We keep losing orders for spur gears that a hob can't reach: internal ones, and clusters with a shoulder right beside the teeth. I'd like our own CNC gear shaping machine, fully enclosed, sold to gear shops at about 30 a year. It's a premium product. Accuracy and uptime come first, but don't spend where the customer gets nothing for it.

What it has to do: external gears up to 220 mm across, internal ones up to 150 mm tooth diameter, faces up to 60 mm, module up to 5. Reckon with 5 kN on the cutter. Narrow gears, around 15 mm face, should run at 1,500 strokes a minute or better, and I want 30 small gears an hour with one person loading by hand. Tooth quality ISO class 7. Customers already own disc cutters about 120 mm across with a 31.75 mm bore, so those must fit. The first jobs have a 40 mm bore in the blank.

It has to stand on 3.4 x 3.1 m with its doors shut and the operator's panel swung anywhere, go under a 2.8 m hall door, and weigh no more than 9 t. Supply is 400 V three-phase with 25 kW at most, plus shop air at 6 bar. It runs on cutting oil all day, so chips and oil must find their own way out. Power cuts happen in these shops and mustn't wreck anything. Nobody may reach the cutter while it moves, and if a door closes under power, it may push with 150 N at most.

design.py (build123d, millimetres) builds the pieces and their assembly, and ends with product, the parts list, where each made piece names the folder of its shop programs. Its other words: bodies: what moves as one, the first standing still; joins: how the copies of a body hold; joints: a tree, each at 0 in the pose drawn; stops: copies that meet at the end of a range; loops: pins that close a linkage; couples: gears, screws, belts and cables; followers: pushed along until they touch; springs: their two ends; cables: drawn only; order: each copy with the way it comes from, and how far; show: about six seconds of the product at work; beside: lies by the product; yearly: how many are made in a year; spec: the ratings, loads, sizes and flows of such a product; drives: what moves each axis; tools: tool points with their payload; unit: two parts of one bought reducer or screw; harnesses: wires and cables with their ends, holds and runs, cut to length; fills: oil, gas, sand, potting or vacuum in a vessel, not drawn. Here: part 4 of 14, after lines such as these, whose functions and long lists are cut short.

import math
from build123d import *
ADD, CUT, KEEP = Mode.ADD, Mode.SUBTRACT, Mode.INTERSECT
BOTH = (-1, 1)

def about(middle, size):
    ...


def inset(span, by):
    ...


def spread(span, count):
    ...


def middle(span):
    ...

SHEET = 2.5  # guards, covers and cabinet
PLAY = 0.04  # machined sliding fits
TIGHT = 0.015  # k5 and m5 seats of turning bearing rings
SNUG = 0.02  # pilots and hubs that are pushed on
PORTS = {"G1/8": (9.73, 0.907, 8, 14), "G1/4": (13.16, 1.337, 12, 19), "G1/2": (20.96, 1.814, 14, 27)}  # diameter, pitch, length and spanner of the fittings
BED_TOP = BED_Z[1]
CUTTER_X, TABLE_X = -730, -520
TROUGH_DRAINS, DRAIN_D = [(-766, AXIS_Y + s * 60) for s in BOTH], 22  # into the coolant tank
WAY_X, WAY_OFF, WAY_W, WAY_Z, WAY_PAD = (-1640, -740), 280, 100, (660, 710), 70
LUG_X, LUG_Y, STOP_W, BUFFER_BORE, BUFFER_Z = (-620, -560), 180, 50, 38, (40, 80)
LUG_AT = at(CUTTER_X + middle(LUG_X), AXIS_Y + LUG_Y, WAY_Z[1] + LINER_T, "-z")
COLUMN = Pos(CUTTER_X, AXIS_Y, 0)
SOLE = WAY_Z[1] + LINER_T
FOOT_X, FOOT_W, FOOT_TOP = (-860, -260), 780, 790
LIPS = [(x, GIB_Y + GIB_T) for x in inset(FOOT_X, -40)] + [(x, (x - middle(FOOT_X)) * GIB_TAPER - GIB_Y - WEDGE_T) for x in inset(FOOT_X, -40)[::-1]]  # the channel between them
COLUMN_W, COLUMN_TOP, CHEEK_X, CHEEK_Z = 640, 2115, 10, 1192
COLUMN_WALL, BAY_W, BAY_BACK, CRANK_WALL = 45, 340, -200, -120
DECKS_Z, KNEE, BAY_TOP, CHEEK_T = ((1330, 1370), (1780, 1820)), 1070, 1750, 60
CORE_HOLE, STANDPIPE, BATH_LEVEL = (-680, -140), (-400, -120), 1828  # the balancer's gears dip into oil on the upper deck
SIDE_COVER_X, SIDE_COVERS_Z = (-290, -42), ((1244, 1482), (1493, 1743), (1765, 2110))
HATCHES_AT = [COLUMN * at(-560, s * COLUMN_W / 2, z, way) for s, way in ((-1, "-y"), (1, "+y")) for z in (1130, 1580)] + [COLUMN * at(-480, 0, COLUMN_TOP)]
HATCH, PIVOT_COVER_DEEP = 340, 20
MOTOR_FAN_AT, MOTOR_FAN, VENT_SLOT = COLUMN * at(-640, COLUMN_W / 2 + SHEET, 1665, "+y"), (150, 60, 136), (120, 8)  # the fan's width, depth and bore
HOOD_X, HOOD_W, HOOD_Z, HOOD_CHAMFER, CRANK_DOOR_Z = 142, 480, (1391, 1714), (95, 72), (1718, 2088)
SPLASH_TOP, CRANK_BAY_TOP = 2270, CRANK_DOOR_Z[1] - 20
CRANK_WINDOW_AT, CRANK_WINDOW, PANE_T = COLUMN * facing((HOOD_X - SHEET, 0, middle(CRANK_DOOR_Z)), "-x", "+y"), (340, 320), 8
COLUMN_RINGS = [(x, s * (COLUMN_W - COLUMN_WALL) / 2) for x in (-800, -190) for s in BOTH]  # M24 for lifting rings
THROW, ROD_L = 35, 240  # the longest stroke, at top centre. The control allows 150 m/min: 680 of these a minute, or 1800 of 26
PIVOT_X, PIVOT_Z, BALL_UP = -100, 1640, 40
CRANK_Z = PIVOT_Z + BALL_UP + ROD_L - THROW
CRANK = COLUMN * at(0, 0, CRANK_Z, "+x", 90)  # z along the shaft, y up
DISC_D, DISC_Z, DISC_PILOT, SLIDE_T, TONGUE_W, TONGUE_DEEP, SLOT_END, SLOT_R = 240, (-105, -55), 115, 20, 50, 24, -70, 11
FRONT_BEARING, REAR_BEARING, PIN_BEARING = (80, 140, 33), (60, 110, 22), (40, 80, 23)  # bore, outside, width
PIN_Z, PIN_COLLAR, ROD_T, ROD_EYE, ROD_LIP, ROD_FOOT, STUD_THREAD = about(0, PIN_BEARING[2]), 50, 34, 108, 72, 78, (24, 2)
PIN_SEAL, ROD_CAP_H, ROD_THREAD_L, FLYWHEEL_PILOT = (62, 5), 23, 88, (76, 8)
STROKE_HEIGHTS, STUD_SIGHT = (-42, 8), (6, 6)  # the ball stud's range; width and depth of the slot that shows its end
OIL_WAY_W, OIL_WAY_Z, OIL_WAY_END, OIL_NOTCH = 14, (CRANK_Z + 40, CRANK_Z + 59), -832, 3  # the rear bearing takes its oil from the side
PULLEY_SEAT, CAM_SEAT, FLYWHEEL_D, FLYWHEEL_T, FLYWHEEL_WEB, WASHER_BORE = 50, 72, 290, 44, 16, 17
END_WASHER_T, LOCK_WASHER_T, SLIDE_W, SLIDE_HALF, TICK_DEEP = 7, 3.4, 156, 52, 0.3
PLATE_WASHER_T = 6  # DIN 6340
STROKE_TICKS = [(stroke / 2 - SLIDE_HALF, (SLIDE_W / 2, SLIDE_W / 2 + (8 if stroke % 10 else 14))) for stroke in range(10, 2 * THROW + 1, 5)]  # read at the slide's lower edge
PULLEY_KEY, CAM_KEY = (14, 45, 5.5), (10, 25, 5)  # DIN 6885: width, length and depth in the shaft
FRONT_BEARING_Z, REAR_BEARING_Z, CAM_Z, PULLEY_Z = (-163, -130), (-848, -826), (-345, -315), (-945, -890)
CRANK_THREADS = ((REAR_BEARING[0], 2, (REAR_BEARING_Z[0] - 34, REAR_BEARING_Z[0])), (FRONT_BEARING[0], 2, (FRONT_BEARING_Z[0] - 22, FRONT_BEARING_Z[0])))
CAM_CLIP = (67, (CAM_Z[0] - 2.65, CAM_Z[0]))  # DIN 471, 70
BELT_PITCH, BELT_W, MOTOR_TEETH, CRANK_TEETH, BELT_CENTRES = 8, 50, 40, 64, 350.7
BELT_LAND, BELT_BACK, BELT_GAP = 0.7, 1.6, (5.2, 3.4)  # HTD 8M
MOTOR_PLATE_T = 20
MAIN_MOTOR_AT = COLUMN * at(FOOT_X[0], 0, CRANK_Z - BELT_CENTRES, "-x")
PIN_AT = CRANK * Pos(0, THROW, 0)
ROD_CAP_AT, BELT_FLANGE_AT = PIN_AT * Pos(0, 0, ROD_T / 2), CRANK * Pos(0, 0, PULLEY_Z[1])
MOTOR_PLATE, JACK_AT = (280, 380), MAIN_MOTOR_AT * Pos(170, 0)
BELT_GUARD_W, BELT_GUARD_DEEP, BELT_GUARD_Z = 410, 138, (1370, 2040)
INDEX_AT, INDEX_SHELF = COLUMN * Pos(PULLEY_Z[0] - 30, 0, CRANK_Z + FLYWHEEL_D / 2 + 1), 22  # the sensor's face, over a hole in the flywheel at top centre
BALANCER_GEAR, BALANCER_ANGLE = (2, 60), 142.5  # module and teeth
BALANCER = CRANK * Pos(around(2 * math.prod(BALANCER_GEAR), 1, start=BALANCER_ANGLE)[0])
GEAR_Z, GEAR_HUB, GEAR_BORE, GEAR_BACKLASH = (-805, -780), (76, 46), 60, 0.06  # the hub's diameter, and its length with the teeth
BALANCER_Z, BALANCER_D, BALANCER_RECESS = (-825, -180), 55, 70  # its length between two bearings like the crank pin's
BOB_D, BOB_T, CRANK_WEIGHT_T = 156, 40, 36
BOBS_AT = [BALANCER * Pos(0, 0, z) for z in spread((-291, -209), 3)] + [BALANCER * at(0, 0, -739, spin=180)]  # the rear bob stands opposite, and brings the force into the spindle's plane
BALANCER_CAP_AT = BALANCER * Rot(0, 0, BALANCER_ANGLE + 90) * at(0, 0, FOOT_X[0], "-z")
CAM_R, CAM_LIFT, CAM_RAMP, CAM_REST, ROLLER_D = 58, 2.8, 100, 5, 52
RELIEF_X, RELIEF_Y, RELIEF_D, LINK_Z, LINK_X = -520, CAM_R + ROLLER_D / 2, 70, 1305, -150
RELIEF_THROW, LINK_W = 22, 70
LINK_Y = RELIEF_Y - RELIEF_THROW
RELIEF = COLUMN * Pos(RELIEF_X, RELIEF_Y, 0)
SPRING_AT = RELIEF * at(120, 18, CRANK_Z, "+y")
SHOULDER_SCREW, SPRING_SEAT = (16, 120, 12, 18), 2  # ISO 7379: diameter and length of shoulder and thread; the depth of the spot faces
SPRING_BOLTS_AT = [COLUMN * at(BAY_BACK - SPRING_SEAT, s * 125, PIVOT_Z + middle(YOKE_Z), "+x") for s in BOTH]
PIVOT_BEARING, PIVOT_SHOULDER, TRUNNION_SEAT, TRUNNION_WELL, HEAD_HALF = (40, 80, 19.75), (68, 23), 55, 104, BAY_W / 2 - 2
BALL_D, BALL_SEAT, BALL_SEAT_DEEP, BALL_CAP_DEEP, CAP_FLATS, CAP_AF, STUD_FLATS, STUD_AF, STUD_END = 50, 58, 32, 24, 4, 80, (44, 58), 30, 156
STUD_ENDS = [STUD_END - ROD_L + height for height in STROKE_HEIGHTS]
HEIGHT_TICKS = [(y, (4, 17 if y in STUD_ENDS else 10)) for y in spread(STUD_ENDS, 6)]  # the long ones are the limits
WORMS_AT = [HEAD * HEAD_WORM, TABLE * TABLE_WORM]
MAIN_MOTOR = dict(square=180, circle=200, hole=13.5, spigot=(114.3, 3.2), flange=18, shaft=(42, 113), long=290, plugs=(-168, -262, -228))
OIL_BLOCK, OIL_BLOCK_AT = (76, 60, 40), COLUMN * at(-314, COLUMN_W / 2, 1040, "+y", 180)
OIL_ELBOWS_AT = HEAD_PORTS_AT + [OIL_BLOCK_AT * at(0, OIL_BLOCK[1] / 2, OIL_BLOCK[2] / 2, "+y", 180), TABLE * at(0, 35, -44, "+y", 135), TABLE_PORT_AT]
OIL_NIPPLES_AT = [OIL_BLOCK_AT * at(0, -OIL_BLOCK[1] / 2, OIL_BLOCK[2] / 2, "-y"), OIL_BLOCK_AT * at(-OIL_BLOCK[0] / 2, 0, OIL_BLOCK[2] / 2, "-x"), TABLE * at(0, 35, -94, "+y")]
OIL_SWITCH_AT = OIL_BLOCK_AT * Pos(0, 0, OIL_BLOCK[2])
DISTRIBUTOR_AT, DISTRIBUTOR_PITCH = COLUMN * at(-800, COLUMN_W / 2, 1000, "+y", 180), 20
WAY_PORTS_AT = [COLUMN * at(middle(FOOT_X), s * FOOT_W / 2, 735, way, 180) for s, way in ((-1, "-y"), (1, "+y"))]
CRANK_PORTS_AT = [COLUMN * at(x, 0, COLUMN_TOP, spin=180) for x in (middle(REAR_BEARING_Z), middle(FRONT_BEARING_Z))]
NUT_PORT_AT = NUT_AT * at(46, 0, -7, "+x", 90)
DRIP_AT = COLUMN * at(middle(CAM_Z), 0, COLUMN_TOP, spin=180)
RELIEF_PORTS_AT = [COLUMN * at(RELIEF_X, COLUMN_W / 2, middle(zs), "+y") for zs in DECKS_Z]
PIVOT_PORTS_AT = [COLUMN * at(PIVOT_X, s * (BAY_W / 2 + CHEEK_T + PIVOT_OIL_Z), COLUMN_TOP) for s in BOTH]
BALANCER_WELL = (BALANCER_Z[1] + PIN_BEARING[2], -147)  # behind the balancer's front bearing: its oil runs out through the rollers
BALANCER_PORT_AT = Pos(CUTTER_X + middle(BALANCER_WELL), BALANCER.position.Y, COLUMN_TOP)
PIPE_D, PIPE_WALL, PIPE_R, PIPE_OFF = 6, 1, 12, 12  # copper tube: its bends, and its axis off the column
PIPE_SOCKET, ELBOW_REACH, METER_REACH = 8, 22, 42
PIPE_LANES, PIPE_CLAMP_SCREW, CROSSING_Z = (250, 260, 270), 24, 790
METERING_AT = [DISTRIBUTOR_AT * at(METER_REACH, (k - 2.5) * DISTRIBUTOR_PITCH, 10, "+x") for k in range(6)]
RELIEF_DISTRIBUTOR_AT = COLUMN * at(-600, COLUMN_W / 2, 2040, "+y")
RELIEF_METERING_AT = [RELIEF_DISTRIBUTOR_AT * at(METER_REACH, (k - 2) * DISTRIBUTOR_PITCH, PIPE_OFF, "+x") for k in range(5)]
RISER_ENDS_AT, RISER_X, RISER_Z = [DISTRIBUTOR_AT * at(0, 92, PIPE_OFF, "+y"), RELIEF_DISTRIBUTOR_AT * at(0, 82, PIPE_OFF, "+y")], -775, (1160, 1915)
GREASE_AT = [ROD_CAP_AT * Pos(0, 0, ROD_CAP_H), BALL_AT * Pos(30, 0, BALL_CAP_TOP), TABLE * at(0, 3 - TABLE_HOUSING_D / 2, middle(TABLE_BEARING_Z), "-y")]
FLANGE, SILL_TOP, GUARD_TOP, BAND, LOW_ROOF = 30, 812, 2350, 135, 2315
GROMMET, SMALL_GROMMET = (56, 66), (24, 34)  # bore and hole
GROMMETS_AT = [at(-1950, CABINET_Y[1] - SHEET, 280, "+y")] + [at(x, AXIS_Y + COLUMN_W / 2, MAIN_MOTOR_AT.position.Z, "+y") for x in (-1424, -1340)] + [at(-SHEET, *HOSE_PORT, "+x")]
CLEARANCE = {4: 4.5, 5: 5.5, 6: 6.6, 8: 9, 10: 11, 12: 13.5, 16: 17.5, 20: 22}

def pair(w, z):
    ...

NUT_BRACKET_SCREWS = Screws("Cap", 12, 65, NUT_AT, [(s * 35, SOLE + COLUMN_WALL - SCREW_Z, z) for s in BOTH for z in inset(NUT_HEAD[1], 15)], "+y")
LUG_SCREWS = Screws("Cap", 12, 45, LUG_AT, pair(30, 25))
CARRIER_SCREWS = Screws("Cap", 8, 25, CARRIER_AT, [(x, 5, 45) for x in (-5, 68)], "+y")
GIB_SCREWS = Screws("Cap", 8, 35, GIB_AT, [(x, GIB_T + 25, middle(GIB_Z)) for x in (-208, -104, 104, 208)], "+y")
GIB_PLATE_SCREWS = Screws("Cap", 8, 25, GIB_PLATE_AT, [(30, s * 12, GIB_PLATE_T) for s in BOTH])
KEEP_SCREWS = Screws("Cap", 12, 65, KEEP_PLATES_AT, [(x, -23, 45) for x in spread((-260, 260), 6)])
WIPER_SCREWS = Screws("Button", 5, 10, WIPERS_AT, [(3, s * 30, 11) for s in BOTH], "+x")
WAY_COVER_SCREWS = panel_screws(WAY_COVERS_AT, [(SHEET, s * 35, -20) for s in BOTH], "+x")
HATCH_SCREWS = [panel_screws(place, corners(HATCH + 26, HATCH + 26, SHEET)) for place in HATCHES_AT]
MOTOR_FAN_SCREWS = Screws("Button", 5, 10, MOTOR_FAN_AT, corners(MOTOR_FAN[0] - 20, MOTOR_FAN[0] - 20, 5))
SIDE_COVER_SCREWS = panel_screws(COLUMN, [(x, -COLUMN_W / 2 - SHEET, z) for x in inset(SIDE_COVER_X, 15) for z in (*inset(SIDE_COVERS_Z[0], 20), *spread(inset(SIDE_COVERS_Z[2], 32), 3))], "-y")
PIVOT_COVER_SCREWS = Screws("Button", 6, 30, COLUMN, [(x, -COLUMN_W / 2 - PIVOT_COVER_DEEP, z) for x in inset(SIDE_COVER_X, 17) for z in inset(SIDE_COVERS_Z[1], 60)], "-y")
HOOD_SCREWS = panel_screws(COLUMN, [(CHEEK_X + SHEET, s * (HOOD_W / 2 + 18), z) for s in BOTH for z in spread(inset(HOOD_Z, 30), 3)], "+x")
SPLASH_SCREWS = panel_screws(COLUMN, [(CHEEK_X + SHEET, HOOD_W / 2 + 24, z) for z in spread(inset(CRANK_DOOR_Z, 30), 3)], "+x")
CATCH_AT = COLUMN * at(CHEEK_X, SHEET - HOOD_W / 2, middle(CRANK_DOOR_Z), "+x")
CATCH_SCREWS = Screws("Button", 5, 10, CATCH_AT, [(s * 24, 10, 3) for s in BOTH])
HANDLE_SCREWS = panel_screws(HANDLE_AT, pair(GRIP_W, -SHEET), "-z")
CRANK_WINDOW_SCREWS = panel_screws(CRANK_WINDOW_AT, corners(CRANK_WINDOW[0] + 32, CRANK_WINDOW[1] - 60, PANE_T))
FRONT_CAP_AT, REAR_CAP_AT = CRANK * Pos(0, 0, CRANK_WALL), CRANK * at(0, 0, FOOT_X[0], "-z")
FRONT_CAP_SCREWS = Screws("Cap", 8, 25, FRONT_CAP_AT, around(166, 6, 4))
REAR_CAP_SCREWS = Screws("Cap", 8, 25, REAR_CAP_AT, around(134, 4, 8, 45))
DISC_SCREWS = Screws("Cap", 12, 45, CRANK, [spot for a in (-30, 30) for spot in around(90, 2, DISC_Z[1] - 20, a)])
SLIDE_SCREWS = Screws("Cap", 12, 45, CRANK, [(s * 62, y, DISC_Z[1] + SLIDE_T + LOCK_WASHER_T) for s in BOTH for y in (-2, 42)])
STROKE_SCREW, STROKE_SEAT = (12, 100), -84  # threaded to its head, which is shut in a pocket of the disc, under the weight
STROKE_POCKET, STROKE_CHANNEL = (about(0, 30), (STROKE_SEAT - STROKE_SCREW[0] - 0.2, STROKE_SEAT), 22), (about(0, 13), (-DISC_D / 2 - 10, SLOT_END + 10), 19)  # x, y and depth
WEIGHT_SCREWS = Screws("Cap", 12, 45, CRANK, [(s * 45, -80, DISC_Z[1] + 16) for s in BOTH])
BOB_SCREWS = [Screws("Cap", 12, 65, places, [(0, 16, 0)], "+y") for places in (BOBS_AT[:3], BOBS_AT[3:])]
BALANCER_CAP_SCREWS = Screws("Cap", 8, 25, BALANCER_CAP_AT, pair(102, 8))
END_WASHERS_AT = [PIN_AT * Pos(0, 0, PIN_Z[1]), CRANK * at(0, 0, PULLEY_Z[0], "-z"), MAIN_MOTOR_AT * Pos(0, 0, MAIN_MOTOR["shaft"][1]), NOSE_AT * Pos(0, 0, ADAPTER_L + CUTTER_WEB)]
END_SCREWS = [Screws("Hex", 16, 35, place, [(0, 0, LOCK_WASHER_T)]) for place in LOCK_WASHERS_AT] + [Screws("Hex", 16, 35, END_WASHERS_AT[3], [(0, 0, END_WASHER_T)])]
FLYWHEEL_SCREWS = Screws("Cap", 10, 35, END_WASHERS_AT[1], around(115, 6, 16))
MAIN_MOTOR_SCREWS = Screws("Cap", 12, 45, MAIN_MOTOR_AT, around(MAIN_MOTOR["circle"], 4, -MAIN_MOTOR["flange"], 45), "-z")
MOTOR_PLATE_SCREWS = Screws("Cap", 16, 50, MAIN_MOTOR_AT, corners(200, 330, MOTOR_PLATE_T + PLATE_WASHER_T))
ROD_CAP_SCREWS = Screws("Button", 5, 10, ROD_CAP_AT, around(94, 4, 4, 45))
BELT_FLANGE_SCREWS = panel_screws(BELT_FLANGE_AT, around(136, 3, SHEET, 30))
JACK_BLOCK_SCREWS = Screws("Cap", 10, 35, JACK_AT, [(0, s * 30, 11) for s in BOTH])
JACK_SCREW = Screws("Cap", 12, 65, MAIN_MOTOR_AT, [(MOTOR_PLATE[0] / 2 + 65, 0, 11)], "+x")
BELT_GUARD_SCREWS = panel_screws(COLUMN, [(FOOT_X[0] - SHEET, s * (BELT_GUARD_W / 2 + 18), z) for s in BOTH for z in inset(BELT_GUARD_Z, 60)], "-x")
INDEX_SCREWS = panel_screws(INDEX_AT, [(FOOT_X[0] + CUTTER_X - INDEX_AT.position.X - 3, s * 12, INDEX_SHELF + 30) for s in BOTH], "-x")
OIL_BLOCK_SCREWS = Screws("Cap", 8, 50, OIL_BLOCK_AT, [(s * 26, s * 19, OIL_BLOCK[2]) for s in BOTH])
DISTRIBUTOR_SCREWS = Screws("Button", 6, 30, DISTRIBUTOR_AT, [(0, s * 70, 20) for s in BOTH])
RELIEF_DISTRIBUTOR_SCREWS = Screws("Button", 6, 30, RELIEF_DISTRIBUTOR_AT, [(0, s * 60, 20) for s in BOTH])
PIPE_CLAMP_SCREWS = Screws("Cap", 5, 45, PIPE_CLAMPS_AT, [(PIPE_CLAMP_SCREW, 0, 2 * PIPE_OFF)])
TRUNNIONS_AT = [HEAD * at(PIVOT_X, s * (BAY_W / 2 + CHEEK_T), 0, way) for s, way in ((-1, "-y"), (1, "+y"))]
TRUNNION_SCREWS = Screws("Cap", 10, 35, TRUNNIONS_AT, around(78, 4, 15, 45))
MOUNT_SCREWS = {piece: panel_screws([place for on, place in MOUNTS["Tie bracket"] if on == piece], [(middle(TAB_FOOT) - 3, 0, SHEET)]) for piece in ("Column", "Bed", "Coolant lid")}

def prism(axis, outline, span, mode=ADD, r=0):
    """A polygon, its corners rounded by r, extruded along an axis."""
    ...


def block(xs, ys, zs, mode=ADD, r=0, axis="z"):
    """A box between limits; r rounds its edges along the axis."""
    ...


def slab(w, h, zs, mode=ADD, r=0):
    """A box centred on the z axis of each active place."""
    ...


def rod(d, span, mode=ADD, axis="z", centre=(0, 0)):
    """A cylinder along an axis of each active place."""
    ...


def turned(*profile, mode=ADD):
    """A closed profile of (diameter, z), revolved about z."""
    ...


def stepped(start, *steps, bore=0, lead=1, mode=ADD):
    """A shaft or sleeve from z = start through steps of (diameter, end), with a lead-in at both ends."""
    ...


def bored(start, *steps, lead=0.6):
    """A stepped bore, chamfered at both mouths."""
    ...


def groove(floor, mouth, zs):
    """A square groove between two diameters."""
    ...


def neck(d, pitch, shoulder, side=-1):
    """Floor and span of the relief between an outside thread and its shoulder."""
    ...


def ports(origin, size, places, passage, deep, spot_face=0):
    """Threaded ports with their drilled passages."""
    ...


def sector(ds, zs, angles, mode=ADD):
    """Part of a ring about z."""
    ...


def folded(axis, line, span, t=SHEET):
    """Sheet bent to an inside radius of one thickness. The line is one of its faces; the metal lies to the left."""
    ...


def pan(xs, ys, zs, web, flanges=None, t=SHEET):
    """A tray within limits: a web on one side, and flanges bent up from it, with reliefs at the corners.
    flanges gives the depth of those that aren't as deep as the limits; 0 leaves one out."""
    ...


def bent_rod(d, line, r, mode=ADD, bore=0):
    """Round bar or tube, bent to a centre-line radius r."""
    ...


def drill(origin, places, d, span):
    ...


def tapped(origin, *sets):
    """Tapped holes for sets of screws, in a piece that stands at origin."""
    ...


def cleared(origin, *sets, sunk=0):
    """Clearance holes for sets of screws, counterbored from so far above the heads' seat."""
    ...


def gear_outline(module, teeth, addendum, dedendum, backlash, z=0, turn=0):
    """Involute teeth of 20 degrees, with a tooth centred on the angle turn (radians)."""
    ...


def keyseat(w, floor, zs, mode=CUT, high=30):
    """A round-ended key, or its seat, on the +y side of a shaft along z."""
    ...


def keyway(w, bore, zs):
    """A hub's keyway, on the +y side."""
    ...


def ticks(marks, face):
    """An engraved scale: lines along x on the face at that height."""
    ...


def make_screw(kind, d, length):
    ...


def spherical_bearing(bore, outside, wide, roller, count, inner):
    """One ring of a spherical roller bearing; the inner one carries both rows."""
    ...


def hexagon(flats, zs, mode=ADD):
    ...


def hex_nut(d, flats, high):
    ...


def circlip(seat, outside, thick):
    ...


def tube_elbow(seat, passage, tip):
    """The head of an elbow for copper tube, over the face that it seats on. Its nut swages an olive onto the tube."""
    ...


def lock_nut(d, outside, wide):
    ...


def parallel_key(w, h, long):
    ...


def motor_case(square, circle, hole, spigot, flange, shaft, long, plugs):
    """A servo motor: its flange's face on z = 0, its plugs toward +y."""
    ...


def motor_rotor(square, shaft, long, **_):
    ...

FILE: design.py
# ---------------------------------------------------------------- column
def column_casting(stock=0):
    """The column before boring and drilling. stock: what the foundry leaves on sole, lips, back and crank wall."""
    (back, front), wall, half = FOOT_X, COLUMN_WALL, COLUMN_W / 2
    rear, sole, crank_wall = back - stock, SOLE - stock, CRANK_WALL + stock
    with BuildPart() as column:
        prism("y", [(rear, SOLE), (front, SOLE), (front, KNEE), (front + CHEEK_Z - KNEE, CHEEK_Z), (CHEEK_X, CHEEK_Z), (CHEEK_X, COLUMN_TOP), (rear, COLUMN_TOP)], (-half, half))
        fillet(column.edges().filter_by(Axis.Z).sort_by(Axis.X)[2:], 10)
        block((rear, front), about(0, FOOT_W), (WAY_Z[0] - PLAY - stock, FOOT_TOP))
        prism("z", [(x, y - math.copysign(stock, y)) for x, y in LIPS], (BED_TOP, sole), CUT)
        # three rooms between the decks, their ribs, and the bay of head and crank
        rooms = (((SOLE + wall, DECKS_Z[0][0]), front - wall), ((DECKS_Z[0][1], DECKS_Z[1][0]), BAY_BACK - wall), ((DECKS_Z[1][1], COLUMN_TOP - wall), CRANK_WALL - CHEEK_T))
        for zs, end in rooms:
            block((back + wall, end), inset((-half, half), wall), zs, CUT, r=25)
        for s in BOTH:
            for x, reach in ((back + wall, 1), (front - wall, -1)):
                (low, high), _ = rooms[0]
                prism("y", [(x, low), (x + 130 * reach, low), (x + 45 * reach, low + 200), (x + 45 * reach, high), (x, high)], about(s * 150, 30))
        rod(180, (DECKS_Z[1][1], BATH_LEVEL + 12), centre=CORE_HOLE)  # this rim keeps the oil off the motor
        rod(50, (DECKS_Z[1][1], BATH_LEVEL), centre=STANDPIPE)
        rod(150, (DECKS_Z[0][0], BATH_LEVEL + 12), CUT, centre=CORE_HOLE)
        prism("y", [(BAY_BACK, KNEE), (CHEEK_X, KNEE), (CHEEK_X, CRANK_BAY_TOP), (crank_wall, CRANK_BAY_TOP), (crank_wall, BAY_TOP), (BAY_BACK, BAY_TOP)], about(0, BAY_W), CUT)
        with Locations(*[COLUMN.inverse() * place for place in HATCHES_AT]):
            slab(HATCH, HATCH, (-wall, 0), CUT, r=40)
        for s in BOTH:  # the cheeks are cored from outside
            for zs in ((SIDE_COVERS_Z[0][0] + 30, 1390), inset(SIDE_COVERS_Z[2], 30)):
                block((-150, -75), sorted((s * (half - 90), s * half)), zs, CUT, r=20, axis="y")
        with Locations(COLUMN.inverse() * WORMS_AT[0]):
            slab(150, 150, (BAY_W / 2 - 60, half), CUT, r=15)  # for the cutter servo
        with Locations(COLUMN.inverse() * CRANK):
            rod(FRONT_BEARING[1] - 12, (CRANK_WALL - CHEEK_T, crank_wall), CUT)
            rod(REAR_BEARING[1] - 10, (rear, back + wall), CUT)
        with Locations(COLUMN.inverse() * MAIN_MOTOR_AT):
            slab(230, 260, (-wall, stock), CUT, r=20)
        drill(COLUMN, TRUNNIONS_AT, TRUNNION_WELL - 2 * stock, (stock, 100))
        block((front - wall, BAY_BACK), about(LINK_Y, LINK_W + 20), about(LINK_Z, 44), CUT, r=15, axis="x")  # for the relief link
        with Locations(COLUMN.inverse() * SPRING_AT):
            rod(70, (40, 180))
    return column.part

def make_column():
    with BuildPart() as column:
        add(column_casting())
        drill(COLUMN, TRUNNIONS_AT, TRUNNION_SEAT, (-CHEEK_T, 0))
        drill(COLUMN, [CRANK], FRONT_BEARING[1], (FRONT_BEARING_Z[0], CRANK_WALL))
        drill(COLUMN, [CRANK], REAR_BEARING[1], (FOOT_X[0], REAR_BEARING_Z[1]))
        block((FOOT_X[0], OIL_WAY_END), about(0, OIL_WAY_W), OIL_WAY_Z, CUT, r=6, axis="x")
        drill(COLUMN, [RELIEF], RELIEF_D + 10, (DECKS_Z[0][0], DECKS_Z[1][1]))
        drill(COLUMN, [SPRING_AT], 36, (40, 135))  # M36 x 1.5 for the spring's plugs
        drill(COLUMN, [SPRING_AT], 40, (135, 230))
        drill(COLUMN, SPRING_BOLTS_AT, SHOULDER_SCREW[0] + 8, (0, SPRING_SEAT))
        drill(COLUMN, SPRING_BOLTS_AT, SHOULDER_SCREW[2], (-SHOULDER_SCREW[3] - 6, 0))
        ports(COLUMN, "G1/8", WAY_PORTS_AT, 7, FOOT_W / 2 - WAY_OFF + 5)
        for s in BOTH:
            rod(6.5, (SOLE, WAY_PORTS_AT[0].position.Z), CUT, centre=(middle(FOOT_X), s * WAY_OFF))  # down to the liners
        for place, bearing in zip(CRANK_PORTS_AT, (REAR_BEARING, FRONT_BEARING)):
            ports(COLUMN, "G1/8", [place], 7, COLUMN_TOP - CRANK_Z - bearing[1] / 2 + 2)
        ports(COLUMN, "G1/8", RELIEF_PORTS_AT, 7, COLUMN_W / 2 - RELIEF_Y)
        ports(COLUMN, "G1/8", PIVOT_PORTS_AT, 7, COLUMN_TOP - PIVOT_Z)
        rod(DRAIN_D, (DECKS_Z[1][0], BATH_LEVEL), CUT, centre=STANDPIPE)
        rod(DRAIN_D, (SOLE, SOLE + COLUMN_WALL), CUT, centre=(STANDPIPE[0], 0))  # spent oil goes on to the bed's trough
        drill(COLUMN, [BALANCER], PIN_BEARING[1], (FOOT_X[0], BALANCER_Z[1] + PIN_BEARING[2]))
        drill(COLUMN, [BALANCER], BALANCER_RECESS, BALANCER_WELL)
        ports(COLUMN, "G1/8", [BALANCER_PORT_AT], 7, COLUMN_TOP - BALANCER.position.Z)
        cleared(COLUMN, KEEP_SCREWS, GIB_SCREWS, sunk=90)
        cleared(COLUMN, NUT_BRACKET_SCREWS)
        with Locations(*COLUMN_RINGS):
            rod(24, (COLUMN_TOP - 40, COLUMN_TOP), CUT)
        tapped(COLUMN, WAY_COVER_SCREWS, *HATCH_SCREWS, SIDE_COVER_SCREWS, PIVOT_COVER_SCREWS, HOOD_SCREWS, SPLASH_SCREWS, CATCH_SCREWS,
               FRONT_CAP_SCREWS, REAR_CAP_SCREWS, MOTOR_PLATE_SCREWS, TRUNNION_SCREWS, CARRIER_SCREWS, WIPER_SCREWS, LUG_SCREWS,
               JACK_BLOCK_SCREWS, BELT_GUARD_SCREWS, INDEX_SCREWS, OIL_BLOCK_SCREWS, DISTRIBUTOR_SCREWS, PIPE_CLAMP_SCREWS, MOUNT_SCREWS["Column"],
               GIB_PLATE_SCREWS, BALANCER_CAP_SCREWS, RELIEF_DISTRIBUTOR_SCREWS)
    return column.part


def make_stop_lug():
    with BuildPart() as lug:
        slab(LUG_X[1] - LUG_X[0], STOP_W, (0, SOLE - WAY_Z[0] - 4), r=3)
        cleared(LUG_AT, LUG_SCREWS, sunk=30)
    return lug.part


def make_oil_block():
    """Shares the bearing oil between bush and guide, and carries its pressure switch."""
    w, h, t = OIL_BLOCK
    with BuildPart() as manifold:
        slab(w, h, (0, t), r=3)
        for place, passage, deep in ((OIL_NIPPLES_AT[0], 9, h / 2 + 6), (OIL_ELBOWS_AT[2], 7, h / 2), (OIL_NIPPLES_AT[1], 7, w / 2), (OIL_SWITCH_AT, 4.5, t / 2)):
            ports(OIL_BLOCK_AT, "G1/4", [place], passage, deep)
        cleared(OIL_BLOCK_AT, OIL_BLOCK_SCREWS)
    return manifold.part


def make_oil_pressure_switch():
    d, _, long, _ = PORTS["G1/4"]
    with BuildPart() as switch:
        stepped(-long, (d, 0), (26, 48), (12, 60))
        hexagon(27, (0, 10))
    return switch.part


def make_drip_nozzle():
    tip = CRANK_Z + CAM_R + 15 - COLUMN_TOP
    with BuildPart() as nozzle:
        stepped(tip, (4, -4), (6, SHEET + 1), lead=0.3)
        tube_elbow(SHEET, 2.5, tip)
    return nozzle.part


def distributor_block(origin, valves, riser_end, screws):
    """A row of metering valves, and a union for the riser at its end."""
    long = len(valves) * DISTRIBUTOR_PITCH + 36
    slab(20, long, (0, 20), r=2)
    for places, reach in ((valves, METER_REACH), ([riser_end], 16)):
        with Locations(*[origin.inverse() * place for place in places]):
            rod(12, (-reach, 0))
            rod(PIPE_D, (-PIPE_SOCKET, 0), CUT)
    cleared(origin, screws)


def make_lube_distributor():
    with BuildPart() as distributor:
        distributor_block(DISTRIBUTOR_AT, METERING_AT, RISER_ENDS_AT[0], DISTRIBUTOR_SCREWS)
        rod(14, (20, 38), centre=(0, -50))
    return distributor.part


def make_relief_distributor():
    with BuildPart() as distributor:
        distributor_block(RELIEF_DISTRIBUTOR_AT, RELIEF_METERING_AT, RISER_ENDS_AT[1], RELIEF_DISTRIBUTOR_SCREWS)
    return distributor.part


def pipe_end(place, x=0, z=-PIPE_SOCKET):
    return (COLUMN.inverse() * place * Pos(x, 0, z)).position


def relief_line(valve, x, elbow, jog=0, slant=0):
    """Corners of a pipe from the upper distributor forward to x, up or down, and back to an elbow.
    jog: its step up into a clamp's lane. slant: how far it goes on forward while it crosses the column's top."""
    start, end = pipe_end(RELIEF_METERING_AT[valve]), pipe_end(elbow, ELBOW_REACH - PIPE_SOCKET, PIPE_OFF)
    into_lane = [(start.X + 240, start.Y, start.Z), (start.X + 280, start.Y, start.Z + jog)] if jog else []
    over_top = [(x + slant, end.Y, end.Z)] if end.Z > COLUMN_TOP else []
    return [tuple(start), *into_lane, (x, start.Y, start.Z + jog), (x, start.Y, end.Z), *over_top, tuple(end)]


def riser_line():
    (start, end), (low, high) = map(pipe_end, RISER_ENDS_AT), RISER_Z
    return [tuple(start), *[(x, start.Y, z) for x, z in ((start.X, low + start.X - RISER_X), (RISER_X, low), (RISER_X, high), (end.X, high))], tuple(end)]


def oil_line(valve, lane, elbow, crossing=None, approach=None):
    """Corners of a pipe from a metering valve to an elbow. It follows its lane up or down the column's back,
    and crosses over there at a height, or else on the column's top. approach: the length of the leg that ends in the elbow."""
    start = pipe_end(METERING_AT[valve])
    end, last = [pipe_end(elbow, ELBOW_REACH - PIPE_SOCKET + off, PIPE_OFF) for off in (0, approach or 0)]
    back, y = FOOT_X[0] - PIPE_OFF, PIPE_LANES[lane]
    if crossing:
        way = [(back, y, crossing), (back, last.Y, crossing), (back, last.Y, last.Z)]
    else:
        way = [(back, y, last.Z), (last.X, y, last.Z) if approach else (back, last.Y, last.Z)]
    return [tuple(start), (back, start.Y, start.Z), (back, y, start.Z), *way, *([tuple(last)] if approach else []), tuple(end)]


OIL_LINES = {"Ball nut pipe": oil_line(1, 1, NUT_PORT_AT, CROSSING_Z - 32, approach=78),
             "Rear way pipe": oil_line(0, 2, WAY_PORTS_AT[1], CROSSING_Z),
             "Front way pipe": oil_line(2, 0, WAY_PORTS_AT[0], CROSSING_Z),
             "Rear bearing pipe": oil_line(3, 0, CRANK_PORTS_AT[0]),
             "Cam pipe": oil_line(4, 1, DRIP_AT, approach=48),
             "Front bearing pipe": oil_line(5, 2, CRANK_PORTS_AT[1], approach=48),
             "Lube riser": riser_line(),
             "Lower bush pipe": relief_line(3, -345, RELIEF_PORTS_AT[0]),
             "Upper bush pipe": relief_line(4, -360, RELIEF_PORTS_AT[1]),
             "Front pivot pipe": relief_line(2, -40, PIVOT_PORTS_AT[0], jog=10),
             "Rear pivot pipe": relief_line(1, -50, PIVOT_PORTS_AT[1]),
             "Balancer pipe": relief_line(0, -135, BALANCER_PORT_AT, jog=-10, slant=33)}


def oil_pipe(name):
    with BuildPart() as pipe:
        bent_rod(PIPE_D, OIL_LINES[name], PIPE_R, bore=PIPE_D - 2 * PIPE_WALL)
    return pipe.part


def make_rear_way_pipe():
    return oil_pipe("Rear way pipe")


def make_ball_nut_pipe():
    return oil_pipe("Ball nut pipe")


def make_front_way_pipe():
    return oil_pipe("Front way pipe")


def make_rear_bearing_pipe():
    return oil_pipe("Rear bearing pipe")


def make_cam_pipe():
    return oil_pipe("Cam pipe")


def make_front_bearing_pipe():
    return oil_pipe("Front bearing pipe")


def make_lube_riser():
    return oil_pipe("Lube riser")


def make_lower_bush_pipe():
    return oil_pipe("Lower bush pipe")


def make_upper_bush_pipe():
    return oil_pipe("Upper bush pipe")


def make_front_pivot_pipe():
    return oil_pipe("Front pivot pipe")


def make_rear_pivot_pipe():
    return oil_pipe("Rear pivot pipe")


def make_balancer_pipe():
    return oil_pipe("Balancer pipe")


def make_pipe_clamp_half():
    with BuildPart() as half:
        block((-16, PIPE_CLAMP_SCREW + 8), about(0, 16), (0, PIPE_OFF), r=2)
        for y in PIPE_LANES:
            rod(PIPE_D, about(0, 16), CUT, "y", (y - PIPE_LANES[1], PIPE_OFF))
        rod(CLEARANCE[PIPE_CLAMP_SCREWS.d], (0, PIPE_OFF), CUT, centre=(PIPE_CLAMP_SCREW, 0))
    return half.part


def column_hatch(place, openings=(), d=0):
    with BuildPart() as hatch:
        slab(HATCH + 50, HATCH + 50, (0, SHEET), r=10)
        drill(HATCHES_AT[0], HATCH_SCREWS[0].places, CLEARANCE[6], (-SHEET, 0))
        if openings:
            drill(place, openings, d, (-10, 10))
    return hatch.part


def make_top_hatch():
    return column_hatch(HATCHES_AT[4], [DRIP_AT], 6)  # M6 for the cam's drip nozzle


def make_column_hatch():
    return column_hatch(HATCHES_AT[0])


def make_motor_hatch():
    with BuildPart() as hatch:
        add(column_hatch(HATCHES_AT[3], GROMMETS_AT[1:], GROMMET[1]))
        drill(HATCHES_AT[3], [MOTOR_FAN_AT], MOTOR_FAN[2], (-SHEET, 0))
        tapped(HATCHES_AT[3], MOTOR_FAN_SCREWS)
    return hatch.part


def make_vent_hatch():
    """The motor's cooling air leaves through it."""
    with BuildPart() as hatch:
        add(make_column_hatch())
        with GridLocations(VENT_SLOT[0] + 20, 20, 2, 9):
            slab(*VENT_SLOT, (0, SHEET), CUT, r=3)
    return hatch.part


def make_motor_fan():
    wide, deep, bore = MOTOR_FAN
    with BuildPart() as fan:
        slab(wide, wide, (0, 5), r=8)
        rod(wide - 4, (0, deep))
        rod(bore, (0, 8), CUT)
        with GridLocations(0, 14, 1, 7):
            slab(96, 8, (deep - 6, deep), CUT)
        cleared(MOTOR_FAN_AT, MOTOR_FAN_SCREWS)
    return fan.part


def side_cover(zs):
    with BuildPart() as cover:
        block(SIDE_COVER_X, (-COLUMN_W / 2 - SHEET, -COLUMN_W / 2), zs, r=5, axis="y")
        cleared(COLUMN, SIDE_COVER_SCREWS)
    return cover.part


def make_lower_side_cover():
    return side_cover(SIDE_COVERS_Z[0])


def make_upper_side_cover():
    return side_cover(SIDE_COVERS_Z[2])


def make_pivot_cover():
    with BuildPart() as cover:
        pan(SIDE_COVER_X, (-COLUMN_W / 2 - PIVOT_COVER_DEEP, -COLUMN_W / 2), SIDE_COVERS_Z[1], "-y")
        cleared(COLUMN, PIVOT_COVER_SCREWS)
    return cover.part


def make_cover_spacer():
    with BuildPart() as spacer:
        stepped(-PIVOT_COVER_DEEP, (12, -SHEET), bore=6.4, lead=0)
    return spacer.part


def make_head_hood():
    half, (run, rise) = HOOD_W / 2, HOOD_CHAMFER
    seat = CHEEK_X + SHEET
    with BuildPart() as hood:
        folded("z", [(seat, -half - FLANGE), (seat, -half), (HOOD_X, -half), (HOOD_X, half), (seat, half), (seat, half + FLANGE)], HOOD_Z)
        prism("y", [(HOOD_X - run, HOOD_Z[0]), (HOOD_X, HOOD_Z[0]), (HOOD_X, HOOD_Z[0] + rise), (HOOD_X - 8, HOOD_Z[0] + rise)], (-half, half), CUT)
        cleared(COLUMN, HOOD_SCREWS)
    return hood.part


def make_crank_door():
    with BuildPart() as door:
        pan((CHEEK_X, HOOD_X), about(0, HOOD_W), CRANK_DOOR_Z, "+x", {"+y": 24, "-z": 0})
        block(about(CHEEK_X, 80), (SHEET - HOOD_W / 2, 50 - HOOD_W / 2), about(CRANK_DOOR_Z[1], 10), CUT)  # for the catch's lead
        with Locations(COLUMN.inverse() * CRANK_WINDOW_AT):
            slab(*CRANK_WINDOW, (-SHEET, 0), CUT, r=10)
        cleared(COLUMN, HANDLE_SCREWS)
        tapped(COLUMN, CRANK_WINDOW_SCREWS)
    return door.part


def make_crank_window():
    with BuildPart() as pane:
        slab(CRANK_WINDOW[0] + 60, CRANK_WINDOW[1] + 30, (0, PANE_T), r=15)
        cleared(CRANK_WINDOW_AT, CRANK_WINDOW_SCREWS)
    return pane.part


def make_splash_plate():
    """Closes the crank door's rear side, carries its hinges and rises to the roof."""
    face = HOOD_W / 2 + 3
    with BuildPart() as plate:
        folded("z", [(CHEEK_X, face + 35), (CHEEK_X, face), (HOOD_X, face)], (CRANK_DOOR_Z[0], SPLASH_TOP))
        block((HOOD_X - 26, HOOD_X), about(face, 10), (CRANK_DOOR_Z[0], CRANK_DOOR_Z[1] + 4), CUT)
        cleared(COLUMN, SPLASH_SCREWS)
    return plate.part


def make_door_catch():
    with BuildPart() as catch:
        block(about(0, 62), (0, 20), (0, 3))
        block(about(0, 34), (0, 20), (3, 30))
        cleared(CATCH_AT, CATCH_SCREWS)
    return catch.part


# ---------------------------------------------------------------- stroke drive
CRANK_KEYS = ((PULLEY_SEAT, PULLEY_KEY, PULLEY_Z), (CAM_SEAT, CAM_KEY, CAM_Z), (GEAR_BORE, CAM_KEY, (REAR_BEARING_Z[1], GEAR_Z[1])))
GEAR_SEAT_Z = (GEAR_Z[0], GEAR_Z[0] + GEAR_HUB[1])
KEYED_HUBS = ((CRANK, CAM_SEAT, CAM_Z), (CRANK, GEAR_BORE, CRANK_KEYS[2][2]), (BALANCER, GEAR_BORE, GEAR_SEAT_Z))  # both gears take the same key as the cam


def make_crankshaft():
    (rear, _, rear_zs), (front, _, front_zs) = CRANK_THREADS
    with BuildPart() as shaft:
        stepped(PULLEY_Z[0] + 1, (PULLEY_SEAT, rear_zs[0]), (rear, rear_zs[1]), (rear + TIGHT, GEAR_Z[1]), (70, CAM_Z[0]), (CAM_SEAT, CAM_Z[1]), (77, front_zs[0]),
                (front, front_zs[1]), (front + TIGHT, FRONT_BEARING_Z[1]), (92, FRONT_BEARING_Z[1] + 4), (DISC_PILOT, DISC_Z[0] + 5))
        for floor, zs in [CAM_CLIP] + [neck(d, pitch, zs[1]) for d, pitch, zs in CRANK_THREADS]:
            groove(floor, DISC_PILOT, zs)
        for d, (wide, long, deep), zs in CRANK_KEYS:
            keyseat(wide, d / 2 - deep, about(middle(zs), long))
        tapped(CRANK, DISC_SCREWS, END_SCREWS[1])
    return shaft.part


def make_front_bearing_outer_ring():
    return spherical_bearing(*FRONT_BEARING, 14.4, 19, inner=False)


def make_front_bearing_inner_ring():
    return spherical_bearing(*FRONT_BEARING, 14.4, 19, inner=True)


def make_rear_bearing_outer_ring():
    _, outside, wide = REAR_BEARING
    with BuildPart() as ring:
        stepped(0, (outside, wide), bore=97.6, lead=1.5)
    return ring.part


def make_rear_bearing_inner_ring():
    bore, _, wide = REAR_BEARING
    with BuildPart() as ring:
        rod(77.5, (0, wide))
        stepped(1, (88, wide - 1), bore=82, lead=0)  # cage
        with PolarLocations(42.5, 17):
            rod(12.5, about(wide / 2, 14.5))
        bored(0, (bore, wide), lead=1)
    return ring.part


def make_pin_bearing_outer_ring():
    _, outside, wide = PIN_BEARING
    with BuildPart() as ring:
        stepped(0, (outside, wide), bore=67.5)
        groove(71.55, 67.5, about(wide / 2, 15.05))
    return ring.part


def make_pin_bearing_inner_ring():
    """Its rollers run between ribs on both rings, and so keep the rod square to the pin."""
    bore, _, wide = PIN_BEARING
    with BuildPart() as ring:
        rod(54, (0, wide))
        groove(49.6, 54, about(wide / 2, 15))
        stepped(2, (64, wide - 2), bore=58, lead=0)  # cage
        with PolarLocations(30.25, 14):
            rod(11, about(wide / 2, 15))
        bored(0, (bore, wide), lead=1)
    return ring.part


def make_front_lock_nut():
    return lock_nut(80, 105, 18)


def make_rear_lock_nut():
    return lock_nut(60, 80, 16)


def make_front_cap():
    start = FRONT_BEARING_Z[1] - CRANK_WALL
    with BuildPart() as cap:
        stepped(start, (FRONT_BEARING[1] - 0.1, 0), (190, 12))
        bored(start, (DISC_PILOT + 1, 12))  # gap seal
        cleared(FRONT_CAP_AT, FRONT_CAP_SCREWS, sunk=10)
    return cap.part


def make_rear_cap():
    start = FOOT_X[0] - REAR_BEARING_Z[0]
    with BuildPart() as cap:
        stepped(start, (REAR_BEARING[1] - 0.1, 0), (156, 8))
        bored(start, (98, start + 3), (81, 8))  # gap seal on the lock nut
        slab(OIL_WAY_W, REAR_BEARING[1], (start, start + OIL_NOTCH), CUT)
        cleared(REAR_CAP_AT, REAR_CAP_SCREWS)
    return cap.part


def make_crank_disc():
    with BuildPart() as disc:
        stepped(DISC_Z[0], (DISC_D, DISC_Z[1]), lead=2)
        rod(DISC_PILOT + SNUG, (DISC_Z[0], DISC_Z[0] + 5), CUT)
        rod(30, DISC_Z, CUT)
        block(about(0, TONGUE_W), (SLOT_END, DISC_D), (DISC_Z[1] - TONGUE_DEEP, DISC_Z[1]), CUT, r=SLOT_R)
        cleared(CRANK, DISC_SCREWS, sunk=25)
        for xs, ys, deep in (STROKE_POCKET, STROKE_CHANNEL):
            block(xs, ys, (DISC_Z[1] - deep, DISC_Z[1]), CUT, r=5.2)
        tapped(CRANK, SLIDE_SCREWS, WEIGHT_SCREWS)
        ticks(STROKE_TICKS, DISC_Z[1])
    return disc.part


def make_crank_slide():
    """Carries the crank pin. Its screw shifts it from 5 to 35 off centre, and four screws clamp it."""
    face, half, screw = DISC_Z[1] + SLIDE_T, SLIDE_HALF, (0, DISC_Z[1] - TONGUE_DEEP / 2)
    with BuildPart() as slide:
        slab(SLIDE_W, 2 * half, (DISC_Z[1], face), r=10)
        slab(TONGUE_W - PLAY, 2 * half, (DISC_Z[1] - TONGUE_DEEP + 0.5, DISC_Z[1]))
        stepped(face - 2, (PIN_COLLAR, PIN_Z[0]), (PIN_BEARING[0] + TIGHT, PIN_Z[1] - 0.5))
        with Locations(*pair(124, 0)):
            slab(13.5, 88, (DISC_Z[1], face), CUT, r=6.7)
        rod(STROKE_SCREW[0], (-half, half), CUT, "y", screw)
        rod(CLEARANCE[STROKE_SCREW[0]], (30 - half, half), CUT, "y", screw)
        tapped(PIN_AT, END_SCREWS[0])
    return slide.part


def make_stroke_screw():
    return make_screw("Cap", *STROKE_SCREW)


def make_balance_weight():
    zs = (DISC_Z[1], DISC_Z[1] + CRANK_WEIGHT_T)
    with BuildPart() as weight:
        rod(DISC_D - 4, zs)
        block(about(0, 180), (-DISC_D, -54), zs, KEEP)
        cleared(CRANK, WEIGHT_SCREWS, sunk=20)
    return weight.part


def make_balancer_shaft():
    (bore, _, wide), (rear, front) = PIN_BEARING, BALANCER_Z
    with BuildPart() as shaft:
        stepped(rear - wide, (bore + TIGHT, rear), (PIN_COLLAR, rear + 8), (68, GEAR_SEAT_Z[0]), (GEAR_BORE + TIGHT, GEAR_SEAT_Z[1]), (BALANCER_D, front - 6), (PIN_COLLAR, front), (bore + TIGHT, front + wide))
        keyseat(CAM_KEY[0], GEAR_BORE / 2 - CAM_KEY[2], about(middle(GEAR_SEAT_Z), CAM_KEY[1]))
        cleared(BALANCER, *BOB_SCREWS, sunk=20)
    return shaft.part


def make_balancer_gear():
    (module, teeth), (hub, long) = BALANCER_GEAR, GEAR_HUB
    with BuildPart() as gear:
        extrude(Face(gear_outline(module, teeth, module, 1.25 * module, GEAR_BACKLASH)), GEAR_Z[1] - GEAR_Z[0], (0, 0, 1))
        rod(hub, (0, long))
        bored(0, (GEAR_BORE, long))
        keyway(CAM_KEY[0], GEAR_BORE, (0, long))
    return gear.part


def make_balancer_bob():
    with BuildPart() as bob:
        sector((BALANCER_D, BOB_D), about(0, BOB_T), (180, 360))
        tapped(BOBS_AT[3], BOB_SCREWS[1])
    return bob.part


def make_balancer_cap():
    start = FOOT_X[0] - BALANCER_Z[0] + PIN_BEARING[2] + 0.3  # room for the shaft to warm
    with BuildPart() as cap:
        slab(122, 82, (0, 8), r=30)
        rod(PIN_BEARING[1] - 0.1, (start, 0))
        rod(BALANCER_RECESS, (start, start + 3), CUT)
        cleared(BALANCER_CAP_AT, BALANCER_CAP_SCREWS)
    return cap.part


def make_connecting_rod():
    foot = ROD_FOOT - ROD_L
    with BuildPart() as conrod:
        with BuildSketch(Plane.XY.offset(-ROD_T / 2)) as outline:
            Circle(ROD_EYE / 2)
            Polygon((-30, 0), (-21, foot), (21, foot), (30, 0), align=None)
            fillet(outline.vertices().filter_by(lambda v: foot + 1 < v.Y < -20), 30)
        extrude(amount=ROD_T)
        stepped(-ROD_T / 2, (PIN_SEAL[0], PIN_Z[0]), (PIN_BEARING[1], ROD_T / 2), lead=0, mode=CUT)
        rod(STUD_THREAD[0], (foot, foot + ROD_THREAD_L), CUT, "y")
        block(about(0, STUD_SIGHT[0]), inset(STUD_ENDS, -4), (ROD_T / 2 - STUD_SIGHT[1], ROD_T / 2), CUT, r=2.6)
        ticks(HEIGHT_TICKS, ROD_T / 2)
        tapped(PIN_AT, ROD_CAP_SCREWS)
    return conrod.part


def make_rod_cap():
    """Holds the bearing in the rod, and its grease."""
    start = PIN_Z[1] - ROD_T / 2
    with BuildPart() as cap:
        stepped(start, (PIN_BEARING[1] - 0.1, 0), (ROD_EYE - 2, 4), (ROD_LIP + 4, ROD_CAP_H), lead=0.5)
        stepped(start, (ROD_LIP, 0), (62, ROD_CAP_H - 6), lead=0, mode=CUT)
        drill(ROD_CAP_AT, GREASE_AT[:1], 6, (-6, 0))
        cleared(ROD_CAP_AT, ROD_CAP_SCREWS)
    return cap.part


def make_pin_seal():
    return lip_seal(PIN_COLLAR, *PIN_SEAL)


def make_ball_stud():
    """It screws into the rod, and so sets the height of the stroke. Its end is read against the scale at the rod's slot."""
    with BuildPart() as stud:
        Sphere(BALL_D / 2)
        turned((0, 10), (26, 10), (26, STUD_FLATS[0] - 8), (34, STUD_FLATS[0]), (34, STUD_FLATS[1]), (0, STUD_FLATS[1]))
        fillet(stud.edges().filter_by(GeomType.CIRCLE).filter_by(lambda edge: abs(edge.radius - 13) < 0.01), 4)
        stepped(STUD_FLATS[0], (STUD_THREAD[0], STUD_END), lead=1.5)
        with Locations(*pair(STUD_AF + 10, 0)):
            slab(10, 30, (BALL_D / 2 + 5, STUD_FLATS[1]), CUT)  # spanner flats
    return stud.part


def make_stud_nut():
    return hex_nut(STUD_THREAD[0], 36, 12)


def make_end_washer():
    with BuildPart() as washer:
        stepped(0, (58, END_WASHER_T), bore=WASHER_BORE)
    return washer.part


def wedge_washers(bore):
    with BuildPart() as washer:
        for z in (0, LOCK_WASHER_T / 2):
            stepped(z, (25.4, z + LOCK_WASHER_T / 2), bore=bore, lead=0.3)
    return washer.part


def make_lock_washer():
    return wedge_washers(WASHER_BORE)


def make_slide_washer():
    return wedge_washers(SLIDE_SCREWS.d + 1)


def make_plate_washer():
    with BuildPart() as washer:
        stepped(0, (45, PLATE_WASHER_T), bore=WASHER_BORE, lead=0.5)
    return washer.part


def pulley_outside(teeth):
    return teeth * BELT_PITCH / math.pi - 2 * BELT_LAND


def pulley_teeth(teeth, zs):
    """The toothed rim for a round-tooth belt."""
    outside = pulley_outside(teeth)
    with BuildSketch(Plane.XY.offset(zs[0]), mode=Mode.PRIVATE) as rim:
        Circle(outside / 2)
        with PolarLocations(outside / 2, teeth):
            SlotOverall(2 * BELT_GAP[1], BELT_GAP[0], mode=CUT)
    extrude(rim.sketch, zs[1] - zs[0])

def make_crank_pulley():
    end = CRANK_THREADS[0][2][0]
    with BuildPart() as pulley:
        pulley_teeth(CRANK_TEETH, PULLEY_Z)
        rod(76, (PULLEY_Z[1], end))
        bored(PULLEY_Z[0], (PULLEY_SEAT + SNUG, end))
        stepped(PULLEY_Z[0] - FLYWHEEL_PILOT[1], (FLYWHEEL_PILOT[0] - SNUG, PULLEY_Z[0]), bore=60, lead=0)  # centres the flywheel
        keyway(PULLEY_KEY[0], PULLEY_SEAT, (PULLEY_Z[0], end))  # keyed hub 50
        tapped(CRANK, FLYWHEEL_SCREWS, BELT_FLANGE_SCREWS)
    return pulley.part


def make_belt_flange():
    with BuildPart() as flange:  # the flywheel guides the belt's other edge
        stepped(0, (176, SHEET), bore=112, lead=0)
        cleared(BELT_FLANGE_AT, BELT_FLANGE_SCREWS)
    return flange.part


def make_flywheel():
    with BuildPart() as wheel:
        stepped(0, (FLYWHEEL_D, FLYWHEEL_T))
        bored(0, (FLYWHEEL_PILOT[0], FLYWHEEL_T))
        turned((0, FLYWHEEL_WEB), (190, FLYWHEEL_WEB), (210, FLYWHEEL_T), (0, FLYWHEEL_T), mode=CUT)
        cleared(END_WASHERS_AT[1], FLYWHEEL_SCREWS)
        drill(END_WASHERS_AT[1], [INDEX_AT], 14, (-7, 0))
    return wheel.part


def make_motor_pulley():
    (d, end), zs = MAIN_MOTOR["shaft"], (FOOT_X[0] - PULLEY_Z[1], FOOT_X[0] - PULLEY_Z[0])
    with BuildPart() as pulley:
        pulley_teeth(MOTOR_TEETH, zs)
        stepped(6, (72, end))
        bored(6, (d, end))
        keyway(12, d, (0, end))  # keyed hub 42
    return pulley.part


def make_pulley_key():
    return parallel_key(PULLEY_KEY[0], 9, PULLEY_KEY[1])


def make_belt():
    big, small = [teeth * BELT_PITCH / (2 * math.pi) for teeth in (CRANK_TEETH, MOTOR_TEETH)]
    lean = math.asin((big - small) / BELT_CENTRES)
    with BuildPart() as belt:  # its teeth are left off
        with BuildSketch():
            for off, mode in ((BELT_BACK, ADD), (-BELT_LAND, CUT)):
                top, low = [[(s * (r + off) * math.cos(lean), y - (r + off) * math.sin(lean)) for s in BOTH] for r, y in ((big, 0), (small, -BELT_CENTRES))]
                with BuildLine():
                    ThreePointArc(top[0], (0, big + off), top[1])
                    Line(top[1], low[1])
                    ThreePointArc(low[1], (0, -BELT_CENTRES - small - off), low[0])
                    Line(low[0], top[0])
                make_face(mode=mode)
        extrude(amount=BELT_W / 2, both=True)
    return belt.part


def make_main_motor_case():
    return motor_case(**MAIN_MOTOR)


def make_main_motor_shaft():
    with BuildPart() as shaft:
        motor_rotor(**MAIN_MOTOR)
        rod(50, (3.5, 6))  # shoulder
        keyseat(12, 16, (34, 104), ADD, 8)
        tapped(MAIN_MOTOR_AT, END_SCREWS[2])
    return shaft.part


def make_motor_plate():
    with BuildPart() as plate:
        slab(*MOTOR_PLATE, (0, MOTOR_PLATE_T), r=12)
        rod(MAIN_MOTOR["spigot"][0], (0, MOTOR_PLATE_T), CUT)  # servo 180 input
        with Locations(*[MAIN_MOTOR_AT.inverse() * place for place in MOTOR_PLATE_SCREWS.places]):
            slab(40, 17.5, (-MOTOR_PLATE_SCREWS.length, 0), CUT, r=8.7)  # slots to tension the belt
        tapped(MAIN_MOTOR_AT, MAIN_MOTOR_SCREWS)
    return plate.part


def make_jack_block():
    """Its screw pushes the motor plate down to tension the belt."""
    with BuildPart() as jack:
        slab(30, 90, (0, 22), r=3)
        cleared(JACK_AT, JACK_BLOCK_SCREWS, sunk=12)
        tapped(JACK_AT, JACK_SCREW)
        drill(JACK_AT, JACK_SCREW.places, 14, (-37, 0))  # for the screw's plain shank
    return jack.part


def make_belt_guard():
    half, seat, face = BELT_GUARD_W / 2, FOOT_X[0] - SHEET, FOOT_X[0] - BELT_GUARD_DEEP
    with BuildPart() as guard:
        folded("z", [(seat, half + FLANGE), (seat, half), (face, half), (face, -half), (seat, -half), (seat, -half - FLANGE)], BELT_GUARD_Z)
        cleared(COLUMN, BELT_GUARD_SCREWS)
    return guard.part


def make_index_bracket():
    wall = FOOT_X[0] + CUTTER_X - INDEX_AT.position.X
    with BuildPart() as bracket:
        folded("y", [(-18, INDEX_SHELF), (wall, INDEX_SHELF), (wall, INDEX_SHELF + 44)], about(0, 46), 3)
        rod(12.5, (0, 40), CUT)
        cleared(INDEX_AT, INDEX_SCREWS)
    return bracket.part


def make_index_sensor():
    with BuildPart() as sensor:
        stepped(0, (12, 44), (10.5, 60), lead=0.5)
    return sensor.part


def make_sensor_nut():
    return hex_nut(12, 18, 6)


# ---------------------------------------------------------------- relief
def make_relief_cam():
    """High from top centre to the end of the cut. Its ramps, each of two tangent arcs, take up nearly all the rest of the turn."""
    def rim(radius, angle):
        return Vector(radius, 0).rotate(Axis.Z, angle)

    wide, back, low = CAM_Z[1] - CAM_Z[0], 2 * CAM_RAMP + CAM_REST, CAM_R - CAM_LIFT
    with BuildPart() as cam:
        with BuildSketch():
            with BuildLine():
                for radius, dwell in ((low, (CAM_RAMP, back - CAM_RAMP)), (CAM_R, (back, 360))):
                    ThreePointArc(*[rim(radius, angle) for angle in spread(dwell, 3)])
                    for s, angle in zip(BOTH, dwell):
                        TangentArc(rim(radius, angle), rim(math.sqrt(CAM_R * low), angle + s * CAM_RAMP / 2), tangent=rim(1, angle + s * 90))
            make_face()
        extrude(amount=wide)
        bored(0, (CAM_SEAT - TIGHT, wide))
        keyway(CAM_KEY[0], CAM_SEAT, (0, wide))
    return cam.part


def make_cam_key():
    return parallel_key(CAM_KEY[0], 8, CAM_KEY[1])


def make_cam_circlip():
    return circlip(CAM_CLIP[0], 80, 2.5)
